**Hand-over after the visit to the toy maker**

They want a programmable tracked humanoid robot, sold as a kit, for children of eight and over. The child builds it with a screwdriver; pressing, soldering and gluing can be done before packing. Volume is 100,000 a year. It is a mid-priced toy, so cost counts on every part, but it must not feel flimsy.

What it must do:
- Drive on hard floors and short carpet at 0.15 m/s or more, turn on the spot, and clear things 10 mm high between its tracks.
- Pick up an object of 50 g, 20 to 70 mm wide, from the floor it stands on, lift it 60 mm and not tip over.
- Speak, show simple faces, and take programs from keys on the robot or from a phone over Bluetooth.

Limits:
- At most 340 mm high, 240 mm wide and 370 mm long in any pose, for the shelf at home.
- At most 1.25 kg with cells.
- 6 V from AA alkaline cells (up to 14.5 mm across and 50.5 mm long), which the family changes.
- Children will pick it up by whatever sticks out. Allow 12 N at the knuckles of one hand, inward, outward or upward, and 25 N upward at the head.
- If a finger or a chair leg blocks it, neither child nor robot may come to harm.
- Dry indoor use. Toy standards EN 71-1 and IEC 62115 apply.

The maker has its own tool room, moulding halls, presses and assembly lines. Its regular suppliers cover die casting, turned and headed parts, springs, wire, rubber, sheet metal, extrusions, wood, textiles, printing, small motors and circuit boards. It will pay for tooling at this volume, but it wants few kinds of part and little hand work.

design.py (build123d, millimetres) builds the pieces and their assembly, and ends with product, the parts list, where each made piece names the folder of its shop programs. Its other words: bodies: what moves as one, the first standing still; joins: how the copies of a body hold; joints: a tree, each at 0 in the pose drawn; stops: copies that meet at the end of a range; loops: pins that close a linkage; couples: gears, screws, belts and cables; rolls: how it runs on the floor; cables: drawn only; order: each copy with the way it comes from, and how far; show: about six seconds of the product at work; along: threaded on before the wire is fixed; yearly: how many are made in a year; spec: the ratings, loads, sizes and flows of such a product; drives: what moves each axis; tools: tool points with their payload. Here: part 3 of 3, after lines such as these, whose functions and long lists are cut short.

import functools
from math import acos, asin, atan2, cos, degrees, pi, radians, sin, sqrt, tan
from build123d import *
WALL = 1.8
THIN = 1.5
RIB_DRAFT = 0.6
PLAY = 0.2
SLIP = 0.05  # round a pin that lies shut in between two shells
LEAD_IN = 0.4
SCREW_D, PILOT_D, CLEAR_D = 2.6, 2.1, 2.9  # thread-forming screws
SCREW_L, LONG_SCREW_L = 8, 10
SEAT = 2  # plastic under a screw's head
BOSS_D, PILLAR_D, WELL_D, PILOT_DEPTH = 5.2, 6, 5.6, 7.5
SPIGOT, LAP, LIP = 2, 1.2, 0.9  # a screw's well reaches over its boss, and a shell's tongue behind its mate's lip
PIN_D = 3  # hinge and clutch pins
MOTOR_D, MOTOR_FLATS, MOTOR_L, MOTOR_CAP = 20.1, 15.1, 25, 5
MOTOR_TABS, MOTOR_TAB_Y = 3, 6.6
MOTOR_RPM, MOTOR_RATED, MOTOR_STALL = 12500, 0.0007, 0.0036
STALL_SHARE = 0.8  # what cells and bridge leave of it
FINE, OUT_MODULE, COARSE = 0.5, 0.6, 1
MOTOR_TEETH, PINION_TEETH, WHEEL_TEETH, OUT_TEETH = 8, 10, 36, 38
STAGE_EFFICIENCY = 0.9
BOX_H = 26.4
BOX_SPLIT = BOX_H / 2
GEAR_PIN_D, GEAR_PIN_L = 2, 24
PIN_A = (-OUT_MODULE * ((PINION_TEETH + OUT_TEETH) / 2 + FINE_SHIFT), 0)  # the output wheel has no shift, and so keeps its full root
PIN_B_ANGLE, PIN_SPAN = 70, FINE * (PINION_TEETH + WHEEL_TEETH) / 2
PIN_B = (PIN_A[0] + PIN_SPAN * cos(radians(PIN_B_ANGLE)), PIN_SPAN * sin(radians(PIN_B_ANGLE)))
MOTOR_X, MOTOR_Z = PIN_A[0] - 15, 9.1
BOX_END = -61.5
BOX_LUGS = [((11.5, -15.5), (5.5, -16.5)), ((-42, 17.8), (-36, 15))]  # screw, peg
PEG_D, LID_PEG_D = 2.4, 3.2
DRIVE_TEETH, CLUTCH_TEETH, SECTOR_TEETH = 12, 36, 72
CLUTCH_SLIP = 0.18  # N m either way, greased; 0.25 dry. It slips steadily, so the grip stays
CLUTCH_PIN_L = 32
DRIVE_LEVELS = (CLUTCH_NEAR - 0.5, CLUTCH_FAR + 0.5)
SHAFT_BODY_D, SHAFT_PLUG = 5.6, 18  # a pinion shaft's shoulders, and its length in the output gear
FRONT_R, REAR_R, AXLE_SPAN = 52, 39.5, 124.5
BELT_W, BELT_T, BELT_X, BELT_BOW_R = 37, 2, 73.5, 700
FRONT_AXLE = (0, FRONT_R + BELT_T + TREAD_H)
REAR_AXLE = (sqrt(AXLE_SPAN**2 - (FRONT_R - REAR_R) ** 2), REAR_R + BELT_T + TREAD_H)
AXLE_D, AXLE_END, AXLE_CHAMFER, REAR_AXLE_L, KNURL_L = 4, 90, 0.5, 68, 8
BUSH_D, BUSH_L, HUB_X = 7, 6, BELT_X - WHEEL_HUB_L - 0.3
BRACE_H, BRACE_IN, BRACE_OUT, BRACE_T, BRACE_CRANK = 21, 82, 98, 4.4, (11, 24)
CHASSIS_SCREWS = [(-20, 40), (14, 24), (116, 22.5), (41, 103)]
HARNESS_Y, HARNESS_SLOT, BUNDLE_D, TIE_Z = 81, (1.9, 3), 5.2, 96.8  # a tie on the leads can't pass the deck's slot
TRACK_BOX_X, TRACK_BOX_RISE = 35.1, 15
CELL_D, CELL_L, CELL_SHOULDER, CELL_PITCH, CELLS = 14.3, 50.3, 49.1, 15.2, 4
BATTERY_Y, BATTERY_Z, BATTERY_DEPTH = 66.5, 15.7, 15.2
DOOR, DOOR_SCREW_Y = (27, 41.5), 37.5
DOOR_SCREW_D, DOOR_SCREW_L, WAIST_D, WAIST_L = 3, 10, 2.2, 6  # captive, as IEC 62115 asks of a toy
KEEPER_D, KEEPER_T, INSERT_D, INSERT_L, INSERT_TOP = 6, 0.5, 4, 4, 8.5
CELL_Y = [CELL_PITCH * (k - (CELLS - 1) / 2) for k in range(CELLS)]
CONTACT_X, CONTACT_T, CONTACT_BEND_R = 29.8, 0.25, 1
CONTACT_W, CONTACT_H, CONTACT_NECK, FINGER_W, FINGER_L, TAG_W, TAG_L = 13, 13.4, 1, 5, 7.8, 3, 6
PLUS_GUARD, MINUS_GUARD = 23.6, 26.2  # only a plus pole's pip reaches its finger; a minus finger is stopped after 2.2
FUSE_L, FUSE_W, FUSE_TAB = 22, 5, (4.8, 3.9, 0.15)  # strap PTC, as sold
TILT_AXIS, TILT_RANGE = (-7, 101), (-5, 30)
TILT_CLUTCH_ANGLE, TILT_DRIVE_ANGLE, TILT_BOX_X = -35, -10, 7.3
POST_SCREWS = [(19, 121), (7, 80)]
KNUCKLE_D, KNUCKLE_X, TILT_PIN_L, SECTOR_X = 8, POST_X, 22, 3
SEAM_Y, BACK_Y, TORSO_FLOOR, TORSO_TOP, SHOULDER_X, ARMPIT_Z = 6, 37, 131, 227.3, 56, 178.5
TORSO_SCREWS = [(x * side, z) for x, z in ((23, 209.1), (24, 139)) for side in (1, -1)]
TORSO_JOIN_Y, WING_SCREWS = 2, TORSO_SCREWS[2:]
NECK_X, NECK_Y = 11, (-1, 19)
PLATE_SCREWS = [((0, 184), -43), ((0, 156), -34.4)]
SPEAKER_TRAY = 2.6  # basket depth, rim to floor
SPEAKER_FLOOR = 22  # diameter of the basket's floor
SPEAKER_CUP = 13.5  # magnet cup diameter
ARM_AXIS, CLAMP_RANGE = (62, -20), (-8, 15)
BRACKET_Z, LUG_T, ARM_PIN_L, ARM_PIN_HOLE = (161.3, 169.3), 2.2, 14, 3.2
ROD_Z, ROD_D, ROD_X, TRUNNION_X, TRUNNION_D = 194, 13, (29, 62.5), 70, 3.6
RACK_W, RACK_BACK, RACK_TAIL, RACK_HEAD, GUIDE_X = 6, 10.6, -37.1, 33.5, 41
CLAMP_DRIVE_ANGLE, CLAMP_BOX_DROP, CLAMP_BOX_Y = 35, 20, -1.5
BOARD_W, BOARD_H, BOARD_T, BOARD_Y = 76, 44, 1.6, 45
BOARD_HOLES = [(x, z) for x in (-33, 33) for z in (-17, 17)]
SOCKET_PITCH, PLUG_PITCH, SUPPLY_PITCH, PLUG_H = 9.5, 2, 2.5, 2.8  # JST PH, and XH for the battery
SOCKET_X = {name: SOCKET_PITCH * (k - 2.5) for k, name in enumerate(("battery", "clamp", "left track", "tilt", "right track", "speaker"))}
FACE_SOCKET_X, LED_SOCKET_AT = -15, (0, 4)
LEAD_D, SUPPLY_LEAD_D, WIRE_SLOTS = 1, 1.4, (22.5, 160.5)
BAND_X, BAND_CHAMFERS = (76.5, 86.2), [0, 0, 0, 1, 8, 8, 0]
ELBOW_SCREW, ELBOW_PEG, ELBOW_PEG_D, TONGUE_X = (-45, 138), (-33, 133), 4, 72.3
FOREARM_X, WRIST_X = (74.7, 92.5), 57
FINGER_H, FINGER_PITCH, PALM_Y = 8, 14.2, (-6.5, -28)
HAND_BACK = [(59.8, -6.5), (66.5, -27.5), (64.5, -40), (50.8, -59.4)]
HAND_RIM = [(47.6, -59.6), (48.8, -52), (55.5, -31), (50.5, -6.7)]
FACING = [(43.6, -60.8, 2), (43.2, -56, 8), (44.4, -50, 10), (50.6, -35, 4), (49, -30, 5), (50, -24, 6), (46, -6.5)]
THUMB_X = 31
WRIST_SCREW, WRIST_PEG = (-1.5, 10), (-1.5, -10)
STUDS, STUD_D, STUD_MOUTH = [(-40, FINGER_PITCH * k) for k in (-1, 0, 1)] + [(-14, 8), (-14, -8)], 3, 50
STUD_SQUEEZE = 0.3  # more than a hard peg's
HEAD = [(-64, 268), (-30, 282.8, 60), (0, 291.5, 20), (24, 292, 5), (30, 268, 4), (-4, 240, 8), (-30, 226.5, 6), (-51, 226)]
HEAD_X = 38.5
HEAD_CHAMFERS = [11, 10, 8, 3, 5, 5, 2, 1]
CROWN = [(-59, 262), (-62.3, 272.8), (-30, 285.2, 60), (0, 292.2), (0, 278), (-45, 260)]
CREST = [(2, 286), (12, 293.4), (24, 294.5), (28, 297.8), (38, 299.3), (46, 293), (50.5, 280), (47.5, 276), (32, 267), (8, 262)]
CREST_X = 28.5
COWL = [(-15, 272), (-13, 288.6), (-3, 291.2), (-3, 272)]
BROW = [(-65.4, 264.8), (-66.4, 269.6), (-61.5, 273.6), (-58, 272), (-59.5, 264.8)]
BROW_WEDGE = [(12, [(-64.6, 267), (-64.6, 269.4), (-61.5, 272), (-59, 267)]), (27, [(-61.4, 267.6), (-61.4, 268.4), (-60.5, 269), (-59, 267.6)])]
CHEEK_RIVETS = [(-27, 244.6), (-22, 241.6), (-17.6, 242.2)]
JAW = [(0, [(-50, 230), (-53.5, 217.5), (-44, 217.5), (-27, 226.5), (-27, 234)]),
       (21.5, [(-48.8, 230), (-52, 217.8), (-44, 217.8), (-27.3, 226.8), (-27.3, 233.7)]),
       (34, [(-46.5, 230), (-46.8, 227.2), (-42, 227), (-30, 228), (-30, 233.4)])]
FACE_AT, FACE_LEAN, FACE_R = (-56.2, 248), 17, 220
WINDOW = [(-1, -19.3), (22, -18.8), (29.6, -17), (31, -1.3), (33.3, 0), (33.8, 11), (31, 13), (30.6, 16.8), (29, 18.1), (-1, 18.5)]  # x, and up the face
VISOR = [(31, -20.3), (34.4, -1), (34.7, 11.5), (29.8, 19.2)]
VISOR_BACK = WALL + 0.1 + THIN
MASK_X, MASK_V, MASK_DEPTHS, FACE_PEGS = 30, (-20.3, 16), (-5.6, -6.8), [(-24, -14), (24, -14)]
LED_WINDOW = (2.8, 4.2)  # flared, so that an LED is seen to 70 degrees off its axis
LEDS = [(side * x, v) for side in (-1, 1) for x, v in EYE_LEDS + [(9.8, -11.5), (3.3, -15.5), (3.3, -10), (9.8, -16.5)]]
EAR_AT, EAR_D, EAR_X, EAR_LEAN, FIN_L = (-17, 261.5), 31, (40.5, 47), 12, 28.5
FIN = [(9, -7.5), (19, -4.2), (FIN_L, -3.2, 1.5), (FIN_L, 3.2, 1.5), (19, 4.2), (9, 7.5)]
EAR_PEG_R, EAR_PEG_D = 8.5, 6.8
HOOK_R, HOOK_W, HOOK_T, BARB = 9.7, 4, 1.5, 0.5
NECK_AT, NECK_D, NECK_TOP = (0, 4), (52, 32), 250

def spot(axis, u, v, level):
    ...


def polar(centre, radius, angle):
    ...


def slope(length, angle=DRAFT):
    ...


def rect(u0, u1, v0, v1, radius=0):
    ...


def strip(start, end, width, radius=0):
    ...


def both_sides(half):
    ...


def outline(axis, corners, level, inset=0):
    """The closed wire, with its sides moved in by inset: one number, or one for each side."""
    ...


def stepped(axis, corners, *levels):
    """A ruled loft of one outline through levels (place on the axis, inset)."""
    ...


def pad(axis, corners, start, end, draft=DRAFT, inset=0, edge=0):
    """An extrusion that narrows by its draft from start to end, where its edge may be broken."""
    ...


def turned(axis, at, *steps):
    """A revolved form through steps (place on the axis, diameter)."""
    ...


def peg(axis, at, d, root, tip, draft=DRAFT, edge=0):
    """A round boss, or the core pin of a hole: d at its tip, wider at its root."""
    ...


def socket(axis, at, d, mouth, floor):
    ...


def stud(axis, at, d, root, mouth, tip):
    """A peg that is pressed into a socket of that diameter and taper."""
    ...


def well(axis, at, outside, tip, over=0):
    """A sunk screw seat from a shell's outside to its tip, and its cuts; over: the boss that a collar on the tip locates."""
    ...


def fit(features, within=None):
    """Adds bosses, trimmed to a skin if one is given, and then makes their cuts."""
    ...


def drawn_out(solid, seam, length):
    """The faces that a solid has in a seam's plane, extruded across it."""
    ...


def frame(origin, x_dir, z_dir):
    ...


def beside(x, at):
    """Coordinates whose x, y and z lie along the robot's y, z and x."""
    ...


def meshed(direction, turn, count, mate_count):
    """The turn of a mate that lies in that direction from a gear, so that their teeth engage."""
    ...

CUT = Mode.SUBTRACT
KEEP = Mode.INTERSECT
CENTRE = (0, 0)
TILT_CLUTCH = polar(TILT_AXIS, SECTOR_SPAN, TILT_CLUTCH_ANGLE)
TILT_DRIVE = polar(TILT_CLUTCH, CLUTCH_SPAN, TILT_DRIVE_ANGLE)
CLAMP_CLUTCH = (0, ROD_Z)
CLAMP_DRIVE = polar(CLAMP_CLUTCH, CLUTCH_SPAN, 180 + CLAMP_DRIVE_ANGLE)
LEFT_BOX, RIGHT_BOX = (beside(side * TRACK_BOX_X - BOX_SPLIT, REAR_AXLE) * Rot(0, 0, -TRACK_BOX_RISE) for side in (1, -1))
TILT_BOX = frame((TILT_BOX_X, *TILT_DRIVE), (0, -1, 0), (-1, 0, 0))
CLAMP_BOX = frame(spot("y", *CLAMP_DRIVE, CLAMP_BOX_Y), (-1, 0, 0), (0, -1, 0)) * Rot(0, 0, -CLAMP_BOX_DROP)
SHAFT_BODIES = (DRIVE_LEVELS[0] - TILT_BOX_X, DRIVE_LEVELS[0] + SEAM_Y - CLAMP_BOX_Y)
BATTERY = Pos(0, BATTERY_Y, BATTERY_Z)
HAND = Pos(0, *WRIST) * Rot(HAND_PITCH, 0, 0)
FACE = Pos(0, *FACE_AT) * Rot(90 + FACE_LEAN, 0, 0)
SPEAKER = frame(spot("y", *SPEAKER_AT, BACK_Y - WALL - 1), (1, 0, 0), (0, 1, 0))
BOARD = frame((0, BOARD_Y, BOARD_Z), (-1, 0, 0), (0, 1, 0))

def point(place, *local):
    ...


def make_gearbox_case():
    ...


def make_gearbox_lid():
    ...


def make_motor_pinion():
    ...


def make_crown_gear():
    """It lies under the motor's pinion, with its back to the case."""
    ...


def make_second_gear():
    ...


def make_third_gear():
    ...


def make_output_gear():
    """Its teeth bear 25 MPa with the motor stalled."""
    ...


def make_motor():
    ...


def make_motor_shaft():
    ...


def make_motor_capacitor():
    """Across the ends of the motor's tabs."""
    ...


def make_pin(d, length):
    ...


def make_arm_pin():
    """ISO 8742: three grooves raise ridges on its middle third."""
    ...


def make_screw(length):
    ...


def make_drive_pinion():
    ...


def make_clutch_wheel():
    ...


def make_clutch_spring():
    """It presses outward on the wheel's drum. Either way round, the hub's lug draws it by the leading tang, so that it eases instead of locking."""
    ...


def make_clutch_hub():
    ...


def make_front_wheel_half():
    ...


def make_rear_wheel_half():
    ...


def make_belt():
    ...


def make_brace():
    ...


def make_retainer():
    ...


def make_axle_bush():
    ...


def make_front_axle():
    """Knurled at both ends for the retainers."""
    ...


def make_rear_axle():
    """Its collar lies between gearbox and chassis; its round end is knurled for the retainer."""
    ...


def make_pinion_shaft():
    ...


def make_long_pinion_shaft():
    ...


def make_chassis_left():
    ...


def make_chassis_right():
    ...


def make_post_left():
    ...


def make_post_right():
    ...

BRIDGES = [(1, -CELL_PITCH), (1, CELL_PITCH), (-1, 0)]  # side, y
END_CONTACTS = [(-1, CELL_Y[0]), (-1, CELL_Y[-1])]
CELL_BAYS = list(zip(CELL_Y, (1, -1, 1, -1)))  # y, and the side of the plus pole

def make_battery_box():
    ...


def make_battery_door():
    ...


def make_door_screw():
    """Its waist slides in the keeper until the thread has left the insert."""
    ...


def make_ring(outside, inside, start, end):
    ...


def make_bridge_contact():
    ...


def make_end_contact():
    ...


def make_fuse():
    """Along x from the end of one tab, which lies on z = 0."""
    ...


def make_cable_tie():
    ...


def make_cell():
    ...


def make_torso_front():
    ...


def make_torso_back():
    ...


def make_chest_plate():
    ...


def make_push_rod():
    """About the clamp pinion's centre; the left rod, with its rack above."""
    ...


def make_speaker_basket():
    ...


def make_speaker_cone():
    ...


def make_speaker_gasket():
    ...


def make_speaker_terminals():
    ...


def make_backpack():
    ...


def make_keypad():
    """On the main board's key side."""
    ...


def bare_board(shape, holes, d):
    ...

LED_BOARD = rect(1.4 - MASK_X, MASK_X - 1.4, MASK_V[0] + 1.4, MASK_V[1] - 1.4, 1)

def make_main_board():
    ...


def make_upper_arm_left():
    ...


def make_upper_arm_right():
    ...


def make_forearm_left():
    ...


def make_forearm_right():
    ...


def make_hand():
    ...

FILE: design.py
def make_hand_facing():
    rim, half = HAND_RIM[::-1], FINGER_H / 2
    finger = FACING + rim + [(HAND_RIM[0][0] - 0.3, FACING[0][1])]
    rounding = lambda inset: [inset] * (len(FACING) - 1) + [0] * (len(rim) + 2)
    thumb = [(49, -9), (45, -4.6), (THUMB_X - 3.4, -4, 3), (THUMB_X - 3.4, 4), (THUMB_X, 4), (THUMB_X, 0), (49, -0.2)]
    with BuildPart() as facing:
        with Locations(*((0, 0, FINGER_PITCH * k) for k in (-1, 0, 1))):
            add(stepped("z", finger, (-half, rounding(1.3)), (0.6 - half, rounding(0.4)), (1.6 - half, 0), (half - 1.6, 0), (half - 0.6, rounding(0.4)), (half, rounding(1.3))))
        add(pad("z", [(52.5, -28), (48.3, -6.5), (48, 1.5), (50.2, 1.5), rim[0], (54.8, -27.6)], -FINGER_PITCH + 1, FINGER_PITCH - 1, 0))
        add(pad("x", rect(-0.2, 5, -half - 0.1, half + 0.1), 56, 40, 0), mode=CUT)
        add(pad("z", thumb, -5, 5, 0) & pad("x", rect(-12, 6, -half, half), 49, 27, RIB_DRAFT))
        add([stud("x", at, STUD_D + STUD_SQUEEZE, 51, STUD_MOUTH, 57) for at in STUDS])
    return facing.part


# Head
def behind_face(depth):
    """All that lies deeper than that behind the curved front of the face."""
    return FACE * peg("y", (0, -FACE_R), 2 * (FACE_R - depth), -120, 120, 0)


@functools.cache
def head_skin(wall):
    shoulder = slope(31)
    taper = [(-5, 200), (31, 200), (35.5, 230), (39.2, 255), (39.2, 310), (-5, 310)]
    chamfers = [wall * (1.7 if inset > 7 else 1.1) + shoulder + inset * (1 - wall / 7.5) for inset in HEAD_CHAMFERS]
    base, top = NECK_D
    with BuildPart() as skin:
        add(stepped("x", HEAD, (0, wall), (31 - 0.6 * wall, wall + shoulder), (HEAD_X - wall, chamfers)))
        add(behind_face(wall), mode=KEEP)
        add(pad("y", taper, -80, 60, 0, inset=wall), mode=KEEP)
        add(pad("x", CROWN, 0, 24 - wall, inset=wall, edge=0 if wall else 2.5))
        add(pad("x", CREST, 0, CREST_X - wall, inset=wall, edge=0.8 if wall else 2))
        add(stepped("x", COWL, (20, wall), (33 - wall / 2, wall + 0.3), (37.8 - wall, [wall + 0.4, wall + 5, wall + 0.4, wall + 0.4])))
        add(Solid.make_loft([outline("x", corners, x, wall) for x, corners in JAW[:2]] + [outline("x", JAW[2][1], JAW[2][0] - 2.5 * wall, wall * 0.6)], ruled=True))
        add(turned("x", EAR_AT, (34, EAR_D + 5 - 2 * wall), (39.5 - wall, EAR_D + 4 - 2 * wall), (39.5 - wall, EAR_D + 1 - 2 * wall), (EAR_X[0] - wall, EAR_D + 0.6 - 2 * wall)))
        neck = turned("z", NECK_AT, (TORSO_TOP - 1, base - 2.2 * wall), (NECK_TOP, top - 2.2 * wall))
        add(neck & pad("x", rect(-40, 40, TORSO_TOP + 0.1, NECK_TOP - 0.1), 0, 32, RIB_DRAFT, inset=wall))
        add(pad("x", rect(NECK_Y[0] + 0.1, NECK_Y[1] - 0.1, 222.4, 235), 0, NECK_X - wall, RIB_DRAFT, inset=wall))
    return skin.part


def on_face(corners, start, end, draft=RIB_DRAFT):
    """A feature along x, drawn as (up the face, out of the face)."""
    return FACE * pad("x", corners, start, end, draft)


def visor_window():
    return FACE * pad("z", WINDOW, -5.2, 9, 0)


@functools.cache
def head_half():
    low, high = MASK_V
    board = MASK_DEPTHS[1] - BOARD_T - 0.1
    with BuildPart() as half:
        add(head_skin(0))
        add([pad("x", BROW, 0, 13, edge=0.8), Solid.make_loft([outline("x", corners, x) for x, corners in BROW_WEDGE], ruled=True)])
        add(pad("x", [(-51.3, 229.5), (-55, 217.4), (-52, 217.4), (-48.5, 229.5)], 0, 11.3, edge=0.5))  # chin
        add(pad("x", [(1, 291), (27, 298.8), (37, 300), (38, 298), (26, 290)], 0, 7, edge=0.6))  # ridge
        add(on_face(rect(-16, -3, -5, -0.6), 29, 37.4, 3))  # cheek
        add(pad("x", [(-52, 270.5), (-39, 275.5), (-34.5, 271), (-47.5, 266.5)], 20, 36.2, edge=0.6))
        add(pad("x", [(-54, 259.5), (-42.8, 263.4), (-34.4, 259), (-30.2, 247.6), (-45, 243.6), (-49.6, 245)], 37, 39.3, edge=0.5))  # side panel, and the boss on it
        add(pad("x", [(-46, 254), (-39, 257), (-35, 249), (-42, 246)], 39, 40.6, edge=0.7))
        add(pad("x", [(-45, 230), (-46.5, 238.5), (-31, 244.2), (-28.2, 236.4)], 34.5, 38.2, edge=0.4))  # jaw plate
        add([peg("x", at, 2, 36, 38.4, 0, 0.4) for at in CHEEK_RIVETS])
        add(pad("x", [(33, 291), (42, 291), (46, 280), (37, 276)], CREST_X - 1, CREST_X + 1.6, edge=0.8))
        add(pad("x", rect(NECK_Y[0] + 0.5, NECK_Y[1] - 0.5, 222.8, 224.6), NECK_X - 1, NECK_X + 2.8, 0))  # hooks under the torso's top
        add(head_skin(WALL), mode=CUT)
        add(visor_window(), mode=CUT)
        rails = [rect(low - 1.7, low - 0.1, board - 1.6, -1), rect(high + 0.1, high + 1.7, board - 1.6, -6.3), rect(low - 1, high + 1, board - 1.6, board)]
        add([on_face(rail, HEAD_X, 27) & head_skin(0.8) for rail in rails] + [on_face(rect(-4, -2.4, board - 1, -6.3), HEAD_X, MASK_X + 0.1) & head_skin(0.8)])
        for way in (0, 180):  # for the ear's hooks
            eye = [polar(EAR_AT, r, way - EAR_LEAN) for r in (HOOK_R - HOOK_T - BARB - PLAY, HOOK_R - BARB + 0.05)]
            add(pad("x", strip(*eye, HOOK_W + 0.6), EAR_X[0] - WALL - 1, EAR_X[0], 0), mode=CUT)
        add(pad("x", strip((16, 257), (21, 261), 9), 0, 5.5), mode=CUT)  # the face's leads leave here
    return half.part


HEAD_SCREWS = [polar(EAR_AT, way * EAR_PEG_R, 90 - EAR_LEAN) for way in (1, -1)]


def ear_sockets(side):
    return [socket("x", at, EAR_PEG_D, side * EAR_X[0], side * (EAR_X[0] - 4)) for at in HEAD_SCREWS]


def make_head_left():
    with BuildPart() as half:
        add([head_half(), *drawn_out(head_half() & head_skin(LIP + SLIP), Plane.YZ, -LAP)])
        for at in HEAD_SCREWS:
            add(turned("x", at, (EAR_X[0] - 1, 9.4), (9.5, 8.4), (6, BOSS_D + 0.15), (0, BOSS_D)))
            add([turned("x", at, (EAR_X[0], 6.4), (10.5, WELL_D), (8.5, 3)), socket("x", at, PILOT_D, 0, 7)], mode=CUT)
        add(ear_sockets(1), mode=CUT)
    return half.part


def make_head_right():
    with BuildPart() as half:
        add(head_half().mirror(Plane.YZ))
        add(drawn_out(head_skin(LIP), Plane.YZ, -LAP - 0.1), mode=CUT)
        fit([well("x", at, -EAR_X[0], 0, BOSS_D) for at in HEAD_SCREWS])
        add(ear_sockets(-1), mode=CUT)
    return half.part


def hook_notch(side, reach=HOOK_R + 1):
    """Where the head's wall lies in an ear's hook; the barb's back is square, so that a child can't pull the ear off."""
    return pad("x", rect(side * (HOOK_R - BARB), side * reach, -WALL - SLIP, 0), -HOOK_W / 2 - 1, HOOK_W / 2 + 1, 0)


def ear_room():
    high = EAR_X[1] - EAR_X[0]
    disc = turned("z", CENTRE, (0, EAR_D - 3), (high - 3.6, EAR_D - 3.3), (high - 2.5, EAR_D - 5.4), (high - 2.5, EAR_D - 9), (high - 1.3, 8))
    return [disc, pad("z", FIN[:2] + FIN[-2:], 0, high - 2.4 - THIN, inset=THIN)]


def make_ear():
    """Outward along z, with its fin along x."""
    high = EAR_X[1] - EAR_X[0]
    hook = [(HOOK_R - HOOK_T, high - 1.6), (HOOK_R - HOOK_T + 0.08, -4.2), (HOOK_R - BARB, -4.2), (HOOK_R, -2.4), (HOOK_R, high - 1.6)]
    with BuildPart() as ear:
        add(turned("z", CENTRE, (0, EAR_D), (high - 3, EAR_D - 0.4), (high - 1, EAR_D - 4), (high - 1, EAR_D - 8), (high - 0.2, EAR_D - 9), (high + 0.5, 8)))
        add(pad("z", FIN, 0, high - 2.4, edge=0.9))
        add(ear_room(), mode=CUT)
        for x in (-EAR_PEG_R, EAR_PEG_R):
            add(peg("z", (x, 0), EAR_PEG_D - 0.25, high - 1.2, -3.4, RIB_DRAFT, LEAD_IN))
            add(peg("z", (x, 0), EAR_PEG_D - 2.8, -3.4, high - 2.5), mode=CUT)
        add([pad("x", [(side * y, z) for y, z in hook], -HOOK_W / 2, HOOK_W / 2, 0) - hook_notch(side) for side in (1, -1)])
    return ear.part


def make_visor():
    """In the face's coordinates."""
    with BuildPart() as visor:
        with BuildSketch(Plane.XZ):
            with Locations((0, -FACE_R)):
                Circle(FACE_R - VISOR_BACK + THIN)
                Circle(FACE_R - VISOR_BACK, mode=CUT)
        extrude(amount=30, both=True)
        add(pad("z", both_sides(VISOR), -8, 0, inset=-0.05), mode=KEEP)
    return visor.part


def make_led_mask():
    """It lies flat on the face board and hides all of it but the LEDs."""
    front, back = MASK_DEPTHS
    with BuildPart() as mask:
        add(pad("z", rect(-MASK_X, MASK_X, *MASK_V, 2), front, back - BOARD_T, 0))
        add(pad("z", LED_BOARD, back, back - BOARD_T, 0, inset=-PLAY), mode=CUT)
        add([turned("z", at, *zip((back, front), LED_WINDOW)) for at in LEDS], mode=CUT)
        add([peg("z", at, PEG_D, back, back - BOARD_T - 1, 0, 0.4) for at in FACE_PEGS])
    return mask.part


def make_face_board():
    return bare_board(LED_BOARD, FACE_PEGS, PEG_D + 0.1)


# Gear trains: every gear is turned so that it engages the one before
TILT_HUB_TURN = meshed(TILT_CLUTCH_ANGLE, 0, SECTOR_TEETH, DRIVE_TEETH)
TILT_DRIVE_TURN = meshed(TILT_DRIVE_ANGLE, TILT_HUB_TURN, CLUTCH_TEETH, DRIVE_TEETH)
CLAMP_DRIVE_TURN = meshed(180 - CLAMP_DRIVE_ANGLE, 0, CLUTCH_TEETH, DRIVE_TEETH)
BOXES = [LEFT_BOX, RIGHT_BOX, TILT_BOX, CLAMP_BOX]
OUT_TURNS = [TRACK_BOX_RISE - 90, TRACK_BOX_RISE - 90, 180 - TILT_DRIVE_TURN, 180 + CLAMP_BOX_DROP - CLAMP_DRIVE_TURN]
MOTOR_SEAT = frame((MOTOR_X, 0, MOTOR_Z), (0, 1, 0), (1, 0, 0))


def gear_places(box, turn):
    third = meshed(180, turn, OUT_TEETH, PINION_TEETH)
    second = meshed(PIN_B_ANGLE, third, WHEEL_TEETH, PINION_TEETH)
    crown = meshed(PIN_B_ANGLE + 180, second, WHEEL_TEETH, PINION_TEETH)
    motor = (180 - crown * WHEEL_TEETH) / MOTOR_TEETH - 90
    seats = {"output": (Pos(), turn), "third": (Pos(*PIN_A), third), "second": (Pos(*PIN_B), second), "crown": (Pos(*PIN_A), crown), "motor": (MOTOR_SEAT, motor)}
    return {name: box * seat * Rot(0, 0, angle) for name, (seat, angle) in seats.items()}


def backward(at):
    """Coordinates whose z runs toward the robot's back."""
    return frame(spot("y", *at, SEAM_Y), (1, 0, 0), (0, 1, 0))


def facing(axis, way, u, v, level):
    """A place whose z points along that axis, one way or the other."""
    return frame(spot(axis, u, v, level), spot(axis, 1, 0, 0), spot(axis, 0, 0, way))


TRAINS = [gear_places(box, turn) for box, turn in zip(BOXES, OUT_TURNS)]
CLUTCHES = [beside(0, TILT_CLUTCH) * Rot(0, 0, TILT_HUB_TURN), backward(CLAMP_CLUTCH)]
DRIVES = [beside(0, TILT_DRIVE) * Rot(0, 0, TILT_DRIVE_TURN), backward(CLAMP_DRIVE) * Rot(0, 0, CLAMP_DRIVE_TURN)]
SHAFT_PLACES = [place * Pos(0, 0, DRIVE_LEVELS[0] - body - SHAFT_PLUG) for place, body in zip(DRIVES, SHAFT_BODIES)]
SIDES = (1, -1)
OVER = {1: Rot(0, 0, 0), -1: Rot(0, 180, 0)}  # a piece that both sides share is turned over for the right
DOWN, BACK_TO_BACK = Rot(0, 0, -90), (Rot(0, 0, 0), Rot(180, 0, 0))
BRACE_LINE = Pos(0, *FRONT_AXLE) * Rot(-degrees(asin((FRONT_R - REAR_R) / AXLE_SPAN)), 0, 0)
FUSE = BATTERY * frame((CONTACT_T - CONTACT_X, CELL_Y[-1] + TAG_W / 2, BATTERY_DEPTH + TAG_L - FUSE_TAB[1] / 2), (0, -1, 0), (1, 0, 0))
BOX_SCREW_WAYS = [-1, 1, -1, -1]  # the side of the lugs on which the heads lie, along each gearbox's z


def contact_place(side, y):
    return BATTERY * frame((side * CONTACT_X, y, BATTERY_DEPTH - CONTACT_H), (0, 0, -1), (-side, 0, 0))


if __name__ == "__main__":
    case, lid, motor, motor_shaft, motor_pinion = make_gearbox_case(), make_gearbox_lid(), make_motor(), make_motor_shaft(), make_motor_pinion()
    crown_gear, second_gear, third_gear, output_gear = make_crown_gear(), make_second_gear(), make_third_gear(), make_output_gear()
    drive_pinion, clutch_wheel, clutch_spring, clutch_hub = make_drive_pinion(), make_clutch_wheel(), make_clutch_spring(), make_clutch_hub()
    gear_pin, clutch_pin, arm_pin = make_pin(GEAR_PIN_D, GEAR_PIN_L), make_pin(PIN_D, CLUTCH_PIN_L), make_arm_pin()
    screw, long_screw, cell, capacitor = make_screw(SCREW_L), make_screw(LONG_SCREW_L), make_cell(), make_motor_capacitor()
    door_screw, keeper, insert = make_door_screw(), make_ring(KEEPER_D, WAIST_D + 0.1, 0, KEEPER_T), make_ring(INSERT_D, DOOR_SCREW_D, -INSERT_L, 0)
    front_half, rear_half, rear_axle, belt = make_front_wheel_half(), make_rear_wheel_half(), make_rear_axle(), make_belt()
    brace, retainer, bush, bridge_contact, end_contact = make_brace(), make_retainer(), make_axle_bush(), make_bridge_contact(), make_end_contact()
    push_rod, hand, hand_facing, ear = make_push_rod(), make_hand(), make_hand_facing(), make_ear()
    assembly = Compound(children=[
        Pos() * make_chassis_right(),  # Chassis right-1
        Pos() * make_chassis_left(),  # Chassis left-1
        *[facing("x", -1, *at, -SEAT) * screw for at in CHASSIS_SCREWS],  # Chassis screw

        BATTERY * make_battery_box(),  # Battery box-1
        BATTERY * make_battery_door(),  # Battery door-1
        *[BATTERY * facing("z", -1, 0, way * DOOR_SCREW_Y, -SEAT) * door_screw for way in SIDES],  # Door screw
        *[BATTERY * Pos(0, way * DOOR_SCREW_Y) * keeper for way in SIDES],  # Screw keeper
        *[BATTERY * Pos(0, way * DOOR_SCREW_Y, INSERT_TOP) * insert for way in SIDES],  # Door insert
        *[contact_place(*at) * bridge_contact for at in BRIDGES],  # Bridge contact
        *[contact_place(*at) * end_contact for at in END_CONTACTS],  # End contact
        FUSE * make_fuse(),  # Fuse-1
        Pos(0, HARNESS_Y, TIE_Z) * make_cable_tie(),  # Cable tie-1
        *[BATTERY * facing("x", way, y, CELL_PITCH / 2, way * (PLUS_GUARD - CELL_SHOULDER)) * cell for y, way in CELL_BAYS],  # Cell
        *[box * case for box in BOXES],  # Gearbox case
        *[box * lid for box in BOXES],  # Gearbox lid
        *[box * facing("z", way, *at, BOX_SPLIT + way * SEAT) * long_screw for box, way in zip(BOXES, BOX_SCREW_WAYS) for at, _ in BOX_LUGS],  # Gearbox screw
        *[box * Pos(*at, (BOX_H - GEAR_PIN_L) / 2) * gear_pin for box in BOXES for at in (PIN_A, PIN_B)],  # Gear pin
        *[box * MOTOR_SEAT * motor for box in BOXES],  # Motor
        *[box * MOTOR_SEAT * capacitor for box in BOXES],  # Motor capacitor
        *[train["motor"] * motor_shaft for train in TRAINS],  # Motor shaft
        *[train["motor"] * motor_pinion for train in TRAINS],  # Motor pinion
        *[train["crown"] * crown_gear for train in TRAINS],  # Crown gear
        *[train["second"] * second_gear for train in TRAINS],  # Second gear
        *[train["third"] * third_gear for train in TRAINS],  # Third gear
        *[train["output"] * output_gear for train in TRAINS],  # Output gear
        *[place * drive_pinion for place in DRIVES],  # Drive pinion
        SHAFT_PLACES[0] * make_pinion_shaft(),  # Pinion shaft-1
        SHAFT_PLACES[1] * make_long_pinion_shaft(),  # Long pinion shaft-1
        *[place * clutch_wheel for place in CLUTCHES],  # Clutch wheel
        *[place * clutch_spring for place in CLUTCHES],  # Clutch spring
        *[place * clutch_hub for place in CLUTCHES],  # Clutch hub
        *[place * Pos(0, 0, -10) * clutch_pin for place in CLUTCHES],  # Clutch pin
        beside(-AXLE_END, FRONT_AXLE) * make_front_axle(),  # Front axle-1
        *[beside(0, REAR_AXLE) * DOWN * OVER[side] * Pos(0, 0, AXLE_END - REAR_AXLE_L) * rear_axle for side in SIDES],  # Rear axle
        *[beside(0, REAR_AXLE) * DOWN * OVER[side] * Pos(0, 0, HUB_X - BUSH_L + PLAY) * bush for side in SIDES],  # Axle bush
        *[beside(side * BELT_X, FRONT_AXLE) * half * front_half for side in SIDES for half in BACK_TO_BACK],  # Front wheel half
        *[beside(side * BELT_X, REAR_AXLE) * DOWN * half * rear_half for side in SIDES for half in BACK_TO_BACK],  # Rear wheel half
        *[Pos(side * BELT_X, 0, 0) * belt for side in SIDES],  # Belt
        *[BRACE_LINE * OVER[side] * brace for side in SIDES],  # Brace
        *[beside(0, at) * DOWN * OVER[side] * Pos(0, 0, BRACE_IN) * retainer for at in (FRONT_AXLE, REAR_AXLE) for side in SIDES],  # Retainer
        beside(-TILT_PIN_L / 2, TILT_AXIS) * make_pin(PIN_D, TILT_PIN_L),  # Tilt pin-1
        Pos() * make_post_left(),  # Post left-1
        Pos() * make_post_right(),  # Post right-1
        *[facing("x", -1, *at, -SEAT) * screw for at in POST_SCREWS],  # Post screw
        Pos() * make_torso_front(),  # Torso front-1
        Pos() * make_torso_back(),  # Torso back-1
        *[facing("y", 1, *at, TORSO_JOIN_Y + SEAT) * long_screw for at in TORSO_SCREWS],  # Torso screw
        Pos() * make_chest_plate(),  # Chest plate-1
        *[facing("y", 1, *at, seat + SEAT) * screw for at, seat in PLATE_SCREWS],  # Chest screw
        SPEAKER * make_speaker_basket(),  # Speaker basket-1
        SPEAKER * make_speaker_cone(),  # Speaker cone-1
        SPEAKER * make_speaker_gasket(),  # Speaker gasket-1
        SPEAKER * make_speaker_terminals(),  # Speaker terminals-1
        BOARD * make_main_board(),  # Main board-1
        BOARD * make_keypad(),  # Keypad-1
        Pos() * make_backpack(),  # Backpack-1
        *[BOARD * Pos(*at, BOARD_T + SEAT) * long_screw for at in BOARD_HOLES],  # Backpack screw
        *[Pos(0, SEAM_Y, ROD_Z) * OVER[side] * push_rod for side in SIDES],  # Push rod
        *[Pos(side * ARM_AXIS[0], ARM_AXIS[1], (sum(BRACKET_Z) - ARM_PIN_L) / 2) * arm_pin for side in SIDES],  # Arm pin
        Pos() * make_upper_arm_left(),  # Upper arm left-1
        Pos() * make_upper_arm_right(),  # Upper arm right-1
        Pos() * make_forearm_left(),  # Forearm left-1
        Pos() * make_forearm_right(),  # Forearm right-1
        *[facing("x", -side, *ELBOW_SCREW, side * (BAND_X[0] - SEAT)) * screw for side in SIDES],  # Elbow screw
        *[HAND * OVER[side] * hand for side in SIDES],  # Hand
        *[HAND * OVER[side] * hand_facing for side in SIDES],  # Hand facing
        *[HAND * facing("x", -side, *WRIST_SCREW, side * (WRIST_X - SEAT)) * screw for side in SIDES],  # Wrist screw
        Pos() * make_head_left(),  # Head left-1
        Pos() * make_head_right(),  # Head right-1
        *[facing("x", -1, *at, -SEAT) * screw for at in HEAD_SCREWS],  # Head screw
        *[Pos(0, *EAR_AT) * Rot(-EAR_LEAN, 0, 0) * frame((side * EAR_X[0], 0, 0), (0, 0, 1), (side, 0, 0)) * ear for side in SIDES],  # Ear
        FACE * make_visor(),  # Visor-1
        FACE * make_led_mask(),  # LED mask-1
        FACE * Pos(0, 0, MASK_DEPTHS[1] - BOARD_T) * make_face_board(),  # Face board-1
    ])


def made(names, material, finish, **more):
    return {name: {"folder": name.lower().replace(" ", "_"), "material": material, "finish": finish, **more} for name in names}


def copies(name, *numbers):
    return [f"{name}-{number}" for number in numbers]


WHITE, RED, GREY, DARK = "#eceef0 plastic", "#d0161c plastic", "#66737e plastic", "#26292c plastic"
MOTOR = "small brushed DC motor 130, 6 V, 12500 rpm"
LOUDSPEAKER = "small loudspeaker 28 x 5, 8 ohm, 0.5 W"
PIECES = {
    **made(["Chassis left", "Chassis right", "Battery box", "Battery door", "Post left", "Post right", "Torso front", "Torso back", "Backpack", "Head left", "Head right"], "ABS", WHITE),
    **made(["Chest plate", "Ear"], "ABS", RED),
    **made(["Upper arm left", "Upper arm right", "Forearm left", "Forearm right", "Hand"], "ABS", GREY),
    **made(["Front wheel half", "Rear wheel half"], "ABS", "#62676c plastic"),
    **made(["Brace"], "ABS", "#8b9196 plastic"),
    **made(["Gearbox case", "Gearbox lid", "LED mask"], "ABS", DARK),
    **made(["Motor pinion", "Crown gear", "Second gear", "Third gear", "Output gear", "Drive pinion", "Clutch wheel", "Clutch hub", "Axle bush"], "acetal (POM)", "#f2efe4 plastic"),
    **made(["Push rod"], "acetal (POM)", DARK),
    **made(["Retainer"], "acetal (POM)", RED),
    **made(["Belt", "Hand facing"], "TPE", "#cf1f28 rubber"),
    **made(["Keypad"], "silicone", "#cf1f28 rubber"),
    **made(["Visor"], "PC", "#0c1012 clear"),
    **made(["Front axle", "Rear axle", "Pinion shaft", "Long pinion shaft"], "cold-heading steel C10C", "zinc steel"),
    **made(["Clutch spring"], "spring steel", "steel", flexible=True),
    **made(["Bridge contact", "End contact"], "stainless spring steel 301", "nickel", flexible=True),
    **made(["Main board", "Face board"], "FR4", "green"),
    "Motor": {"bought": MOTOR, "material": "steel", "finish": "zinc steel", "grams": 16.6},
    "Motor shaft": {"bought": MOTOR, "material": "steel", "finish": "steel", "grams": 0.27},
    "Speaker basket": {"bought": LOUDSPEAKER, "material": "zinc steel", "finish": "zinc steel", "grams": 5.2},
    "Speaker cone": {"bought": LOUDSPEAKER, "material": "paper or polyester film", "finish": "black", "grams": 0.16, "flexible": True},
    "Speaker gasket": {"bought": LOUDSPEAKER, "material": "grey board", "finish": "grey", "grams": 0.08},
    "Speaker terminals": {"bought": LOUDSPEAKER, "material": "epoxy board with solder pads", "finish": "green", "grams": 0.03},
    "Cell": {"bought": "CELL AA"},
    "Gear pin": {"bought": f"ISO2338 {GEAR_PIN_D}x{GEAR_PIN_L}"},
    **{name: {"bought": f"ISO2338 {PIN_D}x{length}"} for name, length in (("Clutch pin", CLUTCH_PIN_L), ("Tilt pin", TILT_PIN_L))},
    "Arm pin": {"bought": f"grooved pin {PIN_D} x {ARM_PIN_L}, centre grooves, steel, ISO 8742", "material": "mild steel", "finish": "zinc steel", "grams": 0.77},
    "Fuse": {"bought": "resettable PTC fuse, strap, holds 1.75 A, trips at 3.8 A, 15 V", "material": "nickel", "finish": "nickel", "grams": 0.3},
    "Motor capacitor": {"bought": "ceramic capacitor 100 nF 50 V, axial", "material": "ceramic with tinned copper leads", "finish": "#d9a521 plastic", "grams": 0.1},
    "Cable tie": {"bought": "cable tie 2.5 x 100, nylon, 80 N", "material": "pa66", "finish": "natural white nylon", "grams": 0.3, "flexible": True},
    "Door screw": {"bought": f"captive screw M{DOOR_SCREW_D} x {DOOR_SCREW_L}, cross-recessed pan head, waisted shank", "material": "mild steel", "finish": "zinc steel", "grams": 0.75,
                   "threads": [{"male": True, "d": DOOR_SCREW_D, "pitch": 0.5, "from": [0, 0, -WAIST_L], "to": [0, 0, -DOOR_SCREW_L]}]},
    "Screw keeper": {"bought": f"retaining washer for M{DOOR_SCREW_D} captive screws, nylon", "material": "pa66", "finish": "natural white nylon", "grams": 0.014, "flexible": True},
    "Door insert": {"bought": f"INSERT M{DOOR_SCREW_D}x{INSERT_L}"},
    **{f"{name} screw": {"bought": f"TAPPING {SCREW_D}x{SCREW_L}"} for name in ("Chassis", "Post", "Chest", "Wrist", "Head")},
    **{f"{name} screw": {"bought": f"TAPPING {SCREW_D}x{LONG_SCREW_L}"} for name in ("Gearbox", "Torso", "Backpack")},
    "Elbow screw": {"bought": f"TAPPING {SCREW_D}x{SCREW_L}", "finish": "blackened steel"},
}


# Mechanism
PLUS_X, PLUS_Y, PLUS_Z, MINUS_X, MINUS_Y, MINUS_Z = [1, 0, 0], [0, 1, 0], [0, 0, 1], [-1, 0, 0], [0, -1, 0], [0, 0, -1]
BOX_RATIO = WHEEL_TEETH / MOTOR_TEETH * (WHEEL_TEETH / PINION_TEETH) ** 2 * OUT_TEETH / PINION_TEETH
BOX_GAIN, BOX_SPEED = BOX_RATIO * STAGE_EFFICIENCY**4, MOTOR_RPM * 6 / BOX_RATIO
CLUTCH_RATIO, SECTOR_RATIO = CLUTCH_TEETH / DRIVE_TEETH, SECTOR_TEETH / DRIVE_TEETH
RACK_FEED = radians(COARSE * DRIVE_TEETH / 2)  # mm a degree
CLAMP_LEVER = SEAM_Y - ARM_AXIS[1]
CLAMP_RATIO = radians(CLAMP_LEVER) / RACK_FEED
# name, the body that carries the gearbox, the joint of its output
UNITS = [("left track", "chassis", "left track"), ("right track", "chassis", "right track"), ("tilt", "chassis", "tilt output"), ("clamp", "torso", "clamp output")]


def heading(place, *local):
    return list(point(place, *local) - place.position)


def hinge(name, on, moves, at, axis, **more):
    return {"name": name, "type": "hinge", "on": on, "moves": moves, "at": list(at), "axis": axis, **more}


def couple(follows, drive, ratio, *between):
    return {"follows": follows, "drive": drive, "ratio": ratio, "between": list(between)}


def put(names, way, travel):
    return {"put": [names] if isinstance(names, str) else names, "from": way, "travel": travel}


def group(name, first, *steps):
    return {"group": name, "steps": [{"put": [first] if isinstance(first, str) else first}, *steps]}


def rod_travel(angle):
    offset = TRUNNION_X - ARM_AXIS[0]
    return round((offset + CLAMP_LEVER * sin(radians(angle))) / cos(radians(angle)) - offset, 1)


def slipping(ratio):
    """The ratings of an axis behind a slip clutch."""
    peak = CLUTCH_SLIP * ratio * STAGE_EFFICIENCY
    return {"rated": round(0.8 * peak, 2), "peak": round(peak, 2), "speed": round(BOX_SPEED / CLUTCH_RATIO / ratio)}


SPEAKER_PARTS = [f"Speaker {part}-1" for part in ("basket", "cone", "gasket", "terminals")]
BODIES = {
    "chassis": ["Chassis right-1", "Chassis left-1"],
    "torso": [*(f"{name}-1" for name in ("Post left", "Post right", "Torso front", "Torso back", "Chest plate", "Main board", "Keypad", "Backpack",
                                         "Head left", "Head right", "Visor", "LED mask", "Face board")),
              *(copy for name in ("Post screw", "Chest screw", "Arm pin", "Head screw", "Ear") for copy in copies(name, 1, 2)),
              *copies("Torso screw", 1, 2, 3, 4), *copies("Backpack screw", 1, 2, 3, 4), *SPEAKER_PARTS,
              "Gearbox case-4", "Gearbox lid-4", "Motor-4", "Motor capacitor-4", *copies("Gear pin", 7, 8), *copies("Gearbox screw", 7, 8), "Clutch pin-2"],
}
JOINTS = [
    hinge("tilt", "chassis", "torso", (0, *TILT_AXIS), PLUS_X, range=list(TILT_RANGE)),
    hinge("clamp", "torso", "left arm", (*ARM_AXIS, BRACKET_Z[0]), MINUS_Z, range=list(CLAMP_RANGE)),
    hinge("right shoulder", "torso", "right arm", (-ARM_AXIS[0], ARM_AXIS[1], BRACKET_Z[0]), PLUS_Z, range=list(CLAMP_RANGE)),
]
COUPLES = [
    couple("tilt clutch", "tilt", -SECTOR_RATIO, "Clutch hub-1", "Post left-1"),
    couple("clamp clutch", "left rod", 1 / RACK_FEED, "Clutch hub-2", "Push rod-1"),
    couple("right rod", "clamp clutch", RACK_FEED, "Push rod-2", "Clutch hub-2"),
]
JOINS = [
    ["Front axle-1", "Retainer-1", "press"], ["Front axle-1", "Retainer-2", "press"],
    ["Clutch pin-1", "Chassis right-1", "press"], ["Clutch pin-2", "Torso front-1", "press"],
    ["Speaker gasket-1", "Torso back-1", "glue"], ["Ear-1", "Head left-1", "snap"], ["Ear-2", "Head right-1", "snap"], ["Fuse-1", "End contact-2", "solder"],
    *([copy, "Battery box-1", "snap"] for copy in copies("Bridge contact", 1, 2, 3) + copies("End contact", 1, 2)),
    *([copy, "Battery box-1", "press"] for copy in copies("Door insert", 1, 2)),
]
LOOPS, TRACK_STEPS, ARM_STEPS, SHAFT_STEPS, CLUTCH_STEPS, BOX_STEPS = [], [], [], {}, {}, {}

for n, (side, name) in enumerate(zip(SIDES, ("left", "right")), 1):
    out, inward = [side, 0, 0], [-side, 0, 0]
    idler, sprocket = copies("Front wheel half", 2 * n - 1, 2 * n), copies("Rear wheel half", 2 * n - 1, 2 * n)
    axle, upper, fore, palm, soft = f"Rear axle-{n}", f"Upper arm {name}-1", f"Forearm {name}-1", f"Hand-{n}", f"Hand facing-{n}"
    pressed_on = [f"Output gear-{n}", f"Retainer-{n + 2}"]
    BODIES |= {f"{name} sprocket": [axle, *pressed_on, *sprocket, f"Axle bush-{n}"], f"{name} idler": idler,
               f"{name} rod": [f"Push rod-{n}"], f"{name} arm": [upper, fore, palm, soft, f"Elbow screw-{n}", f"Wrist screw-{n}"]}
    JOINTS += [hinge(f"{name} track", "chassis", f"{name} sprocket", (side * BELT_X, *REAR_AXLE), PLUS_X),
               hinge(f"{name} idler", "chassis", f"{name} idler", (side * BELT_X, *FRONT_AXLE), PLUS_X),
               {"name": f"{name} rod", "type": "slide", "on": "torso", "moves": f"{name} rod", "at": [side * GUIDE_X, SEAM_Y, ROD_Z], "axis": out, "range": [rod_travel(end) for end in CLAMP_RANGE]}]
    COUPLES.append({"follows": f"{name} idler", "drive": f"{name} track", "between": [idler[0], sprocket[0]], "belt": f"Belt-{n}"})
    LOOPS.append({"type": "slot", "between": [f"{name} arm", f"{name} rod"], "at": [side * TRUNNION_X, SEAM_Y, ROD_Z], "axis": PLUS_Z, "along": PLUS_Y})
    JOINS += [[axle, other, "press"] for other in pressed_on]
    SHAFT_STEPS[f"{name} track"] = [put(axle, out, 35)]
    JOINS += [[*pair, "press"] for pair in (idler, sprocket, (soft, palm), (f"Brace-{n}", f"Retainer-{n}"), (f"Arm pin-{n}", "Torso front-1"))]
    TRACK_STEPS += [put(f"Axle bush-{n}", out, 40),
                    group(f"{name} idler", idler[1], put(idler[0], PLUS_X, 10)), put(f"@{name} idler", out, 50),
                    group(f"{name} sprocket", sprocket[1], put(sprocket[0], PLUS_X, 10)), put(f"@{name} sprocket", out, 50),
                    {"put": [f"Belt-{n}"], "in_place": "wound"},  # a closed loop, stretched 6% over the wheels' flanges
                    put(f"Brace-{n}", out, 20), put(copies("Retainer", n, n + 2), out, 20)]
    ARM_STEPS += [group(f"{name} arm", upper, put(fore, inward, 15), put(f"Elbow screw-{n}", inward, 15), put(palm, inward, 15), put(f"Wrist screw-{n}", inward, 15), put(soft, inward, 15)),
                  put(f"@{name} arm", MINUS_Y, 80), put(f"Arm pin-{n}", PLUS_Z, 75)]

for n, (name, on, shaft) in enumerate((("tilt", "chassis", "Pinion shaft-1"), ("clamp", "torso", "Long pinion shaft-1")), 1):
    wheel, spring, hub, pinion = (f"{piece}-{n}" for piece in ("Clutch wheel", "Clutch spring", "Clutch hub", "Drive pinion"))
    along, against = heading(CLUTCHES[n - 1], 0, 0, 1), heading(CLUTCHES[n - 1], 0, 0, -1)
    # Wheel, spring and hub turn as one up to the slip torque; above it the drum slides on the spring
    BODIES |= {f"{name} clutch": [wheel, spring, hub], f"{name} output": [shaft, pinion, f"Output gear-{n + 2}"]}
    JOINTS += [hinge(f"{name} clutch", on, f"{name} clutch", CLUTCHES[n - 1].position, along),
               hinge(f"{name} output", on, f"{name} output", DRIVES[n - 1].position, against)]
    COUPLES.append(couple(f"{name} output", f"{name} clutch", CLUTCH_RATIO, pinion, wheel))
    JOINS += [[shaft, pinion, "press"], [shaft, f"Output gear-{n + 2}", "press"], [spring, wheel, "clamp"]]
    SHAFT_STEPS[name] = [put(shaft, along, 25), put(pinion, along, 15)]  # on the bench, with an anvil behind the output gear's hub
    CLUTCH_STEPS[name] = [group(f"{name} clutch", wheel, put(spring, against, 10), put(hub, against, 10)), put(f"@{name} clutch", along, 35)]

for n, ((name, on, driver), box) in enumerate(zip(UNITS, BOXES), 1):
    up, pins, driving = heading(box, 0, 0, 1), copies("Gear pin", 2 * n - 1, 2 * n), f"Output gear-{n}"
    for gear, at, count in (("Third gear", PIN_A, OUT_TEETH), ("Second gear", PIN_B, WHEEL_TEETH), ("Crown gear", PIN_A, WHEEL_TEETH)):
        stage = f"{name} {gear.lower()}"
        BODIES[stage] = [f"{gear}-{n}"]
        JOINTS.append(hinge(stage, on, stage, point(box, *at, BOX_SPLIT), up))
        COUPLES.append(couple(stage, driver, -count / PINION_TEETH, f"{gear}-{n}", driving))
        driver, driving = stage, f"{gear}-{n}"
    rotor, along = f"{name} rotor", heading(box, 1, 0, 0)
    BODIES[rotor] = [f"Motor shaft-{n}", f"Motor pinion-{n}"]
    JOINTS.append(hinge(rotor, on, rotor, point(box, MOTOR_X, 0, MOTOR_Z), along))
    COUPLES.append(couple(rotor, driver, -WHEEL_TEETH / MOTOR_TEETH, f"Motor pinion-{n}", driving))
    # Two pegs hold the lid until the gearbox's screws clamp lid and case to the shell.
    JOINS += [[*BODIES[rotor], "press"], [f"Gearbox lid-{n}", f"Gearbox case-{n}", "press"], [f"Motor capacitor-{n}", f"Motor-{n}", "solder"]]
    outside = heading(box, 0, 0, BOX_SCREW_WAYS[n - 1])
    BOX_STEPS[name] = [
        group(f"{name} motor", [f"Motor-{n}", f"Motor shaft-{n}"], put(f"Motor pinion-{n}", along, 10), put(f"Motor capacitor-{n}", heading(box, -1, 0, 0), 5)),
        group(f"{name} gearbox", f"Gearbox case-{n}", put(pins, up, 20), put(f"Crown gear-{n}", up, 30), put(f"@{name} motor", up, 25),
              *(put(f"{piece}-{n}", up, 30) for piece in ("Second gear", "Third gear", "Output gear", "Gearbox lid")), *SHAFT_STEPS[name]),
        put(f"@{name} gearbox", outside, 95), put(copies("Gearbox screw", 2 * n - 1, 2 * n), outside, 40)]

ORDER = [
    {"put": ["Chassis right-1"]}, put(["Clutch pin-1", "Tilt pin-1"], PLUS_X, 20), *BOX_STEPS["right track"], *BOX_STEPS["tilt"],
    group("post", "Post right-1", put("Post left-1", PLUS_X, 15), put(copies("Post screw", 1, 2), MINUS_X, 20)), put("@post", PLUS_X, 40),
    *CLUTCH_STEPS["tilt"],
    group("battery box", "Battery box-1", put(copies("Door insert", 1, 2), PLUS_Z, 15), put(copies("Bridge contact", 1, 2, 3) + copies("End contact", 1, 2), MINUS_Z, 25), put("Fuse-1", PLUS_X, 5)),
    put("@battery box", PLUS_X, 45), {"put": ["Cable tie-1"], "in_place": "tied"},
    group("left half", "Chassis left-1", *BOX_STEPS["left track"]), put("@left half", PLUS_X, 50), put(copies("Chassis screw", 1, 2, 3, 4), MINUS_X, 60),
    put("Front axle-1", PLUS_X, 160), *TRACK_STEPS,
    group("chest", "Torso front-1", put("Chest plate-1", MINUS_Y, 30), put(copies("Chest screw", 1, 2), PLUS_Y, 50), put("Clutch pin-2", PLUS_Y, 20),
          *BOX_STEPS["clamp"], put("Push rod-1", PLUS_Y, 20), {"put": ["Push rod-2"], "path": [[0, 4, 0], [-100, 0, 0]]}, *CLUTCH_STEPS["clamp"]),
    put("@chest", MINUS_Y, 60),
    group("face", "LED mask-1", put("Face board-1", heading(FACE, 0, 0, -1), 10), put("Visor-1", heading(FACE, 0, 0, 1), 10)),
    group("head", "Head right-1", put("@face", PLUS_X, 40), put("Head left-1", PLUS_X, 45),
          put(copies("Head screw", 1, 2), MINUS_X, 50), put("Ear-1", PLUS_X, 10), put("Ear-2", MINUS_X, 10)),
    {"put": ["@head"], "path": [[0, 8, 0], [0, 0, 40]]},
    group("back", "Torso back-1", put(SPEAKER_PARTS, MINUS_Y, 35)), put("@back", PLUS_Y, 50), put(copies("Torso screw", 1, 2, 3, 4), PLUS_Y, 45),
    put("Main board-1", PLUS_Y, 15), put("Keypad-1", PLUS_Y, 15), put("Backpack-1", PLUS_Y, 30), put(copies("Backpack screw", 1, 2, 3, 4), PLUS_Y, 20),
    *ARM_STEPS,
    group("door", "Battery door-1", put(copies("Door screw", 1, 2), MINUS_Z, 12), put(copies("Screw keeper", 1, 2), PLUS_Z, 10)),
    put(copies("Cell", 1, 2, 3, 4), MINUS_Z, 25), put("@door", MINUS_Z, 15),
]


# Leads. A station is (body, point, heading, step from the middle of the pair to its red lead).
def leads(d, stations, steps=(1, -1)):
    return [{"d": d, "finish": "red plastic" if step > 0 else "black plastic",
             "through": [[body, list(Vector(at) + Vector(across) * step), list(way)] for body, at, way, across in stations]} for step in steps]


def from_motor(box, body):
    return [(body, point(box, x, 0, MOTOR_Z), heading(box, -1, 0, 0), heading(box, 0, MOTOR_TAB_Y, 0)) for x in (MOTOR_X - MOTOR_L - MOTOR_TABS, BOX_END + 0.5)]


def to_socket(name):
    pitch = SUPPLY_PITCH if name == "battery" else PLUG_PITCH
    return [("torso", point(BOARD, SOCKET_X[name], -BOARD_H / 2 - below, -PLUG_H), PLUS_Z, (pitch / 2, 0, 0)) for below in (5, -3)]


def past_waist(name):
    """Through the tie and the deck, and up to the backpack in a bow that the tilt pulls straight."""
    x, across = -SOCKET_X[name], (0.8, 0, 0)
    in_tie, half = {"battery": (1.55, 0.72), "left track": (0.25, 0.55), "tilt": (-0.85, 0.55), "right track": (-1.95, 0.55)}[name]
    return [*(("chassis", (in_tie, HARNESS_Y, z), PLUS_Z, (0, half, 0)) for z in (TIE_Z - 2.5, TIE_Z + 6)),
            ("chassis", (0.6 * x, HARNESS_Y + 24, 128), (0, 0.3, 1), across), ("torso", (0.9 * x, HARNESS_Y, 149), (0, -1, -0.1), across), *to_socket(name)]


def through_back(name, side, way):
    return [("torso", (side * WIRE_SLOTS[0], BACK_Y - 1, WIRE_SLOTS[1]), way, (0.8, 0, 0)), *to_socket(name)]


FLAT, UPRIGHT, ABREAST = (0.7, 0, 0), (0, 0, 0.7), (0, 0.75, 0)
FROM_PLUS = ("chassis", point(FUSE, FUSE_L - FUSE_TAB[0] / 2, 0, FUSE_TAB[2]), PLUS_X, (0, 0, 0))
FROM_MINUS = ("chassis", point(BATTERY, CONTACT_T - CONTACT_X, CELL_Y[0], BATTERY_DEPTH + TAG_L - 1.5), PLUS_X, (0, 0, 0))
UP_THE_TOWER = [("chassis", (13, 84, 58), PLUS_Z, ABREAST), ("chassis", (12, 83, 83), PLUS_Z, ABREAST), ("chassis", (6.5, 82, 89), (-1, -0.1, 0.2), ABREAST), *past_waist("battery")]
FACE_PLUG = point(FACE, *LED_SOCKET_AT, MASK_DEPTHS[1] - BOARD_T - PLUG_H)
CABLES = [
    *leads(LEAD_D, [*from_motor(LEFT_BOX, "chassis"), ("chassis", (24, 57, 59), MINUS_X, (0, 0.2, 3)), ("chassis", (19, 65, 74), (0, 0.5, 1), (-0.7, 0, 0)),
                    ("chassis", (8, 80, 89), (-1, 0.4, 0.2), ABREAST), *past_waist("left track")]),
    *leads(LEAD_D, [*from_motor(RIGHT_BOX, "chassis"), ("chassis", (-31, 56, 58), PLUS_X, (0, 0.2, 3)), ("chassis", (-22.2, 61, 72), (0, 0.5, 1), FLAT),
                    ("chassis", (-22.2, 76, 87), (0, 1, 0.6), FLAT), ("chassis", (-12, 82, 89.5), PLUS_X, ABREAST), *past_waist("right track")]),
    *leads(LEAD_D, [*from_motor(TILT_BOX, "chassis"), ("chassis", (4, 116.5, 73), PLUS_X, (0, 0, 5)), ("chassis", (11, 110, 78), (0, -1, 0.5), UPRIGHT),
                    ("chassis", (4, 90, 88), (-0.8, -1, 0), UPRIGHT), *past_waist("tilt")]),
    *leads(LEAD_D, [*from_motor(CLAMP_BOX, "torso"), ("torso", (42, -5.4, 156), (0, 1, -0.2), (-1.2, -0.6, -4.6)), ("torso", (32, 20, 160), (-0.5, 1, 0), FLAT),
                    *through_back("clamp", 1, (-0.7, 1, 0))]),
    *leads(LEAD_D, [("torso", point(SPEAKER, 0, -(SPEAKER_FLOOR + SPEAKER_CUP) / 4, -SPEAKER_TRAY - 1.3), MINUS_Y, (-1.3, 0, 0)), ("torso", (-11, 23, 161), MINUS_X, ABREAST),
                    *through_back("speaker", -1, PLUS_Y)]),
    *leads(SUPPLY_LEAD_D, [FROM_PLUS, *UP_THE_TOWER], (1,)),
    *leads(SUPPLY_LEAD_D, [FROM_MINUS, *UP_THE_TOWER], (-1,)),
    *leads(LEAD_D, [("torso", FACE_PLUG, heading(FACE, 0, 0, -1), (PLUG_PITCH, 0, 0)), ("torso", (0, *EAR_AT), PLUS_Y, (1.2, 0, 0)),
                    ("torso", (0, 18.5, 259), (0, 0.8, -0.5), (1.2, 0, 0)), ("torso", (10, 52, 240), (0.2, 0.3, -1), (1.6, 0, 0)),
                    *(("torso", point(BOARD, FACE_SOCKET_X, BOARD_H / 2 + above, -PLUG_H), MINUS_Z, (PLUG_PITCH, 0, 0)) for above in (5, -3))], (1.5, 0.5, -0.5, -1.5)),
]

product = {
    "name": "Tracked humanoid robot kit",
    "yearly": 100000,
    "pieces": PIECES,
    "bodies": BODIES,
    "joins": JOINS,
    "joints": JOINTS,
    "stops": [*({"joint": "tilt", "at": end, "between": ["Post right-1", "Chassis right-1"]} for end in TILT_RANGE),
              *({"joint": "clamp", "at": end, "between": ["Push rod-1", "Torso front-1"]} for end in CLAMP_RANGE)],
    "loops": LOOPS,
    "couples": COUPLES,
    "rolls": {"along": MINUS_Y, "wheels": [["left track", "Rear wheel half-1"], ["right track", "Rear wheel half-3"]]},
    "drives": [
        *({"joint": name, "by": [f"Motor-{n}", f"Motor shaft-{n}"], "rated": round(MOTOR_RATED * BOX_GAIN, 2), "peak": round(STALL_SHARE * MOTOR_STALL * BOX_GAIN, 2),
           "speed": round(BOX_SPEED)} for n, name in ((1, "left track"), (2, "right track"))),
        {"joint": "tilt", "by": ["Motor-3", "Motor shaft-3"], **slipping(SECTOR_RATIO)},
        {"joint": "clamp", "by": ["Motor-4", "Motor shaft-4"], **slipping(CLAMP_RATIO)},
    ],
    "tools": [{"on": f"Hand facing-{n}", "at": list(point(HAND, side * FACING[3][0], FACING[3][1], 0)), "payload_kg": 0.05} for n, side in enumerate(SIDES, 1)],
    # 6 V, 2.8 A with all motors stalled: four AA cells, through the fuse on their plus tag and the battery pair to J1, and on through Q1, which
    # blocks reversed cells, and Q2. The slide switch SW10 turns both off, and is the stop.
    # 3.3 V, 0.35 A: the low-dropout regulator U1, which holds it down to 3.7 V, for the radio controller U2, the sound memory U6, the amplifier U5 and the face.
    # Motors, 0.8 A each at stall behind cells and bridge: left track J2 and clamp J5 on the bridge U3, right track J3 and tilt J4 on the bridge U4, a pair of leads each.
    # The bridges work from 1.65 V. Each motor has its own resettable fuse, F1 to F4, which holds 0.3 A and trips at 0.6 A.
    # Speaker: J6 on the amplifier U5. Face: 3.3 V, ground, clock and data from J7 to the face board's LED driver. The keys SW1 to SW9 lie on the main board.
    "cables": CABLES,
    "order": ORDER,
    "show": [
        {"light": True, "seconds": 0.3},
        {"move": {"roll": 120, "clamp": CLAMP_RANGE[0]}, "seconds": 0.9},
        {"move": {"tilt": 25}, "seconds": 1.5},
        {"move": {"clamp": 12}, "seconds": 0.9},
        {"move": {"tilt": TILT_RANGE[0]}, "seconds": 1.9},
        {"move": {"roll": 0}, "seconds": 0.9},
    ],
    "spec": {"grams": 1100, "size": [None, None, 300], "volts": 6,
             "loads": [*({"on": "Hand-1", "newtons": 12, "way": way, "at": list(point(HAND, *HAND_BACK[1], 0))} for way in (PLUS_X, MINUS_X, PLUS_Z)),
                       {"on": "Head left-1", "newtons": 25, "way": PLUS_Z}]},
}
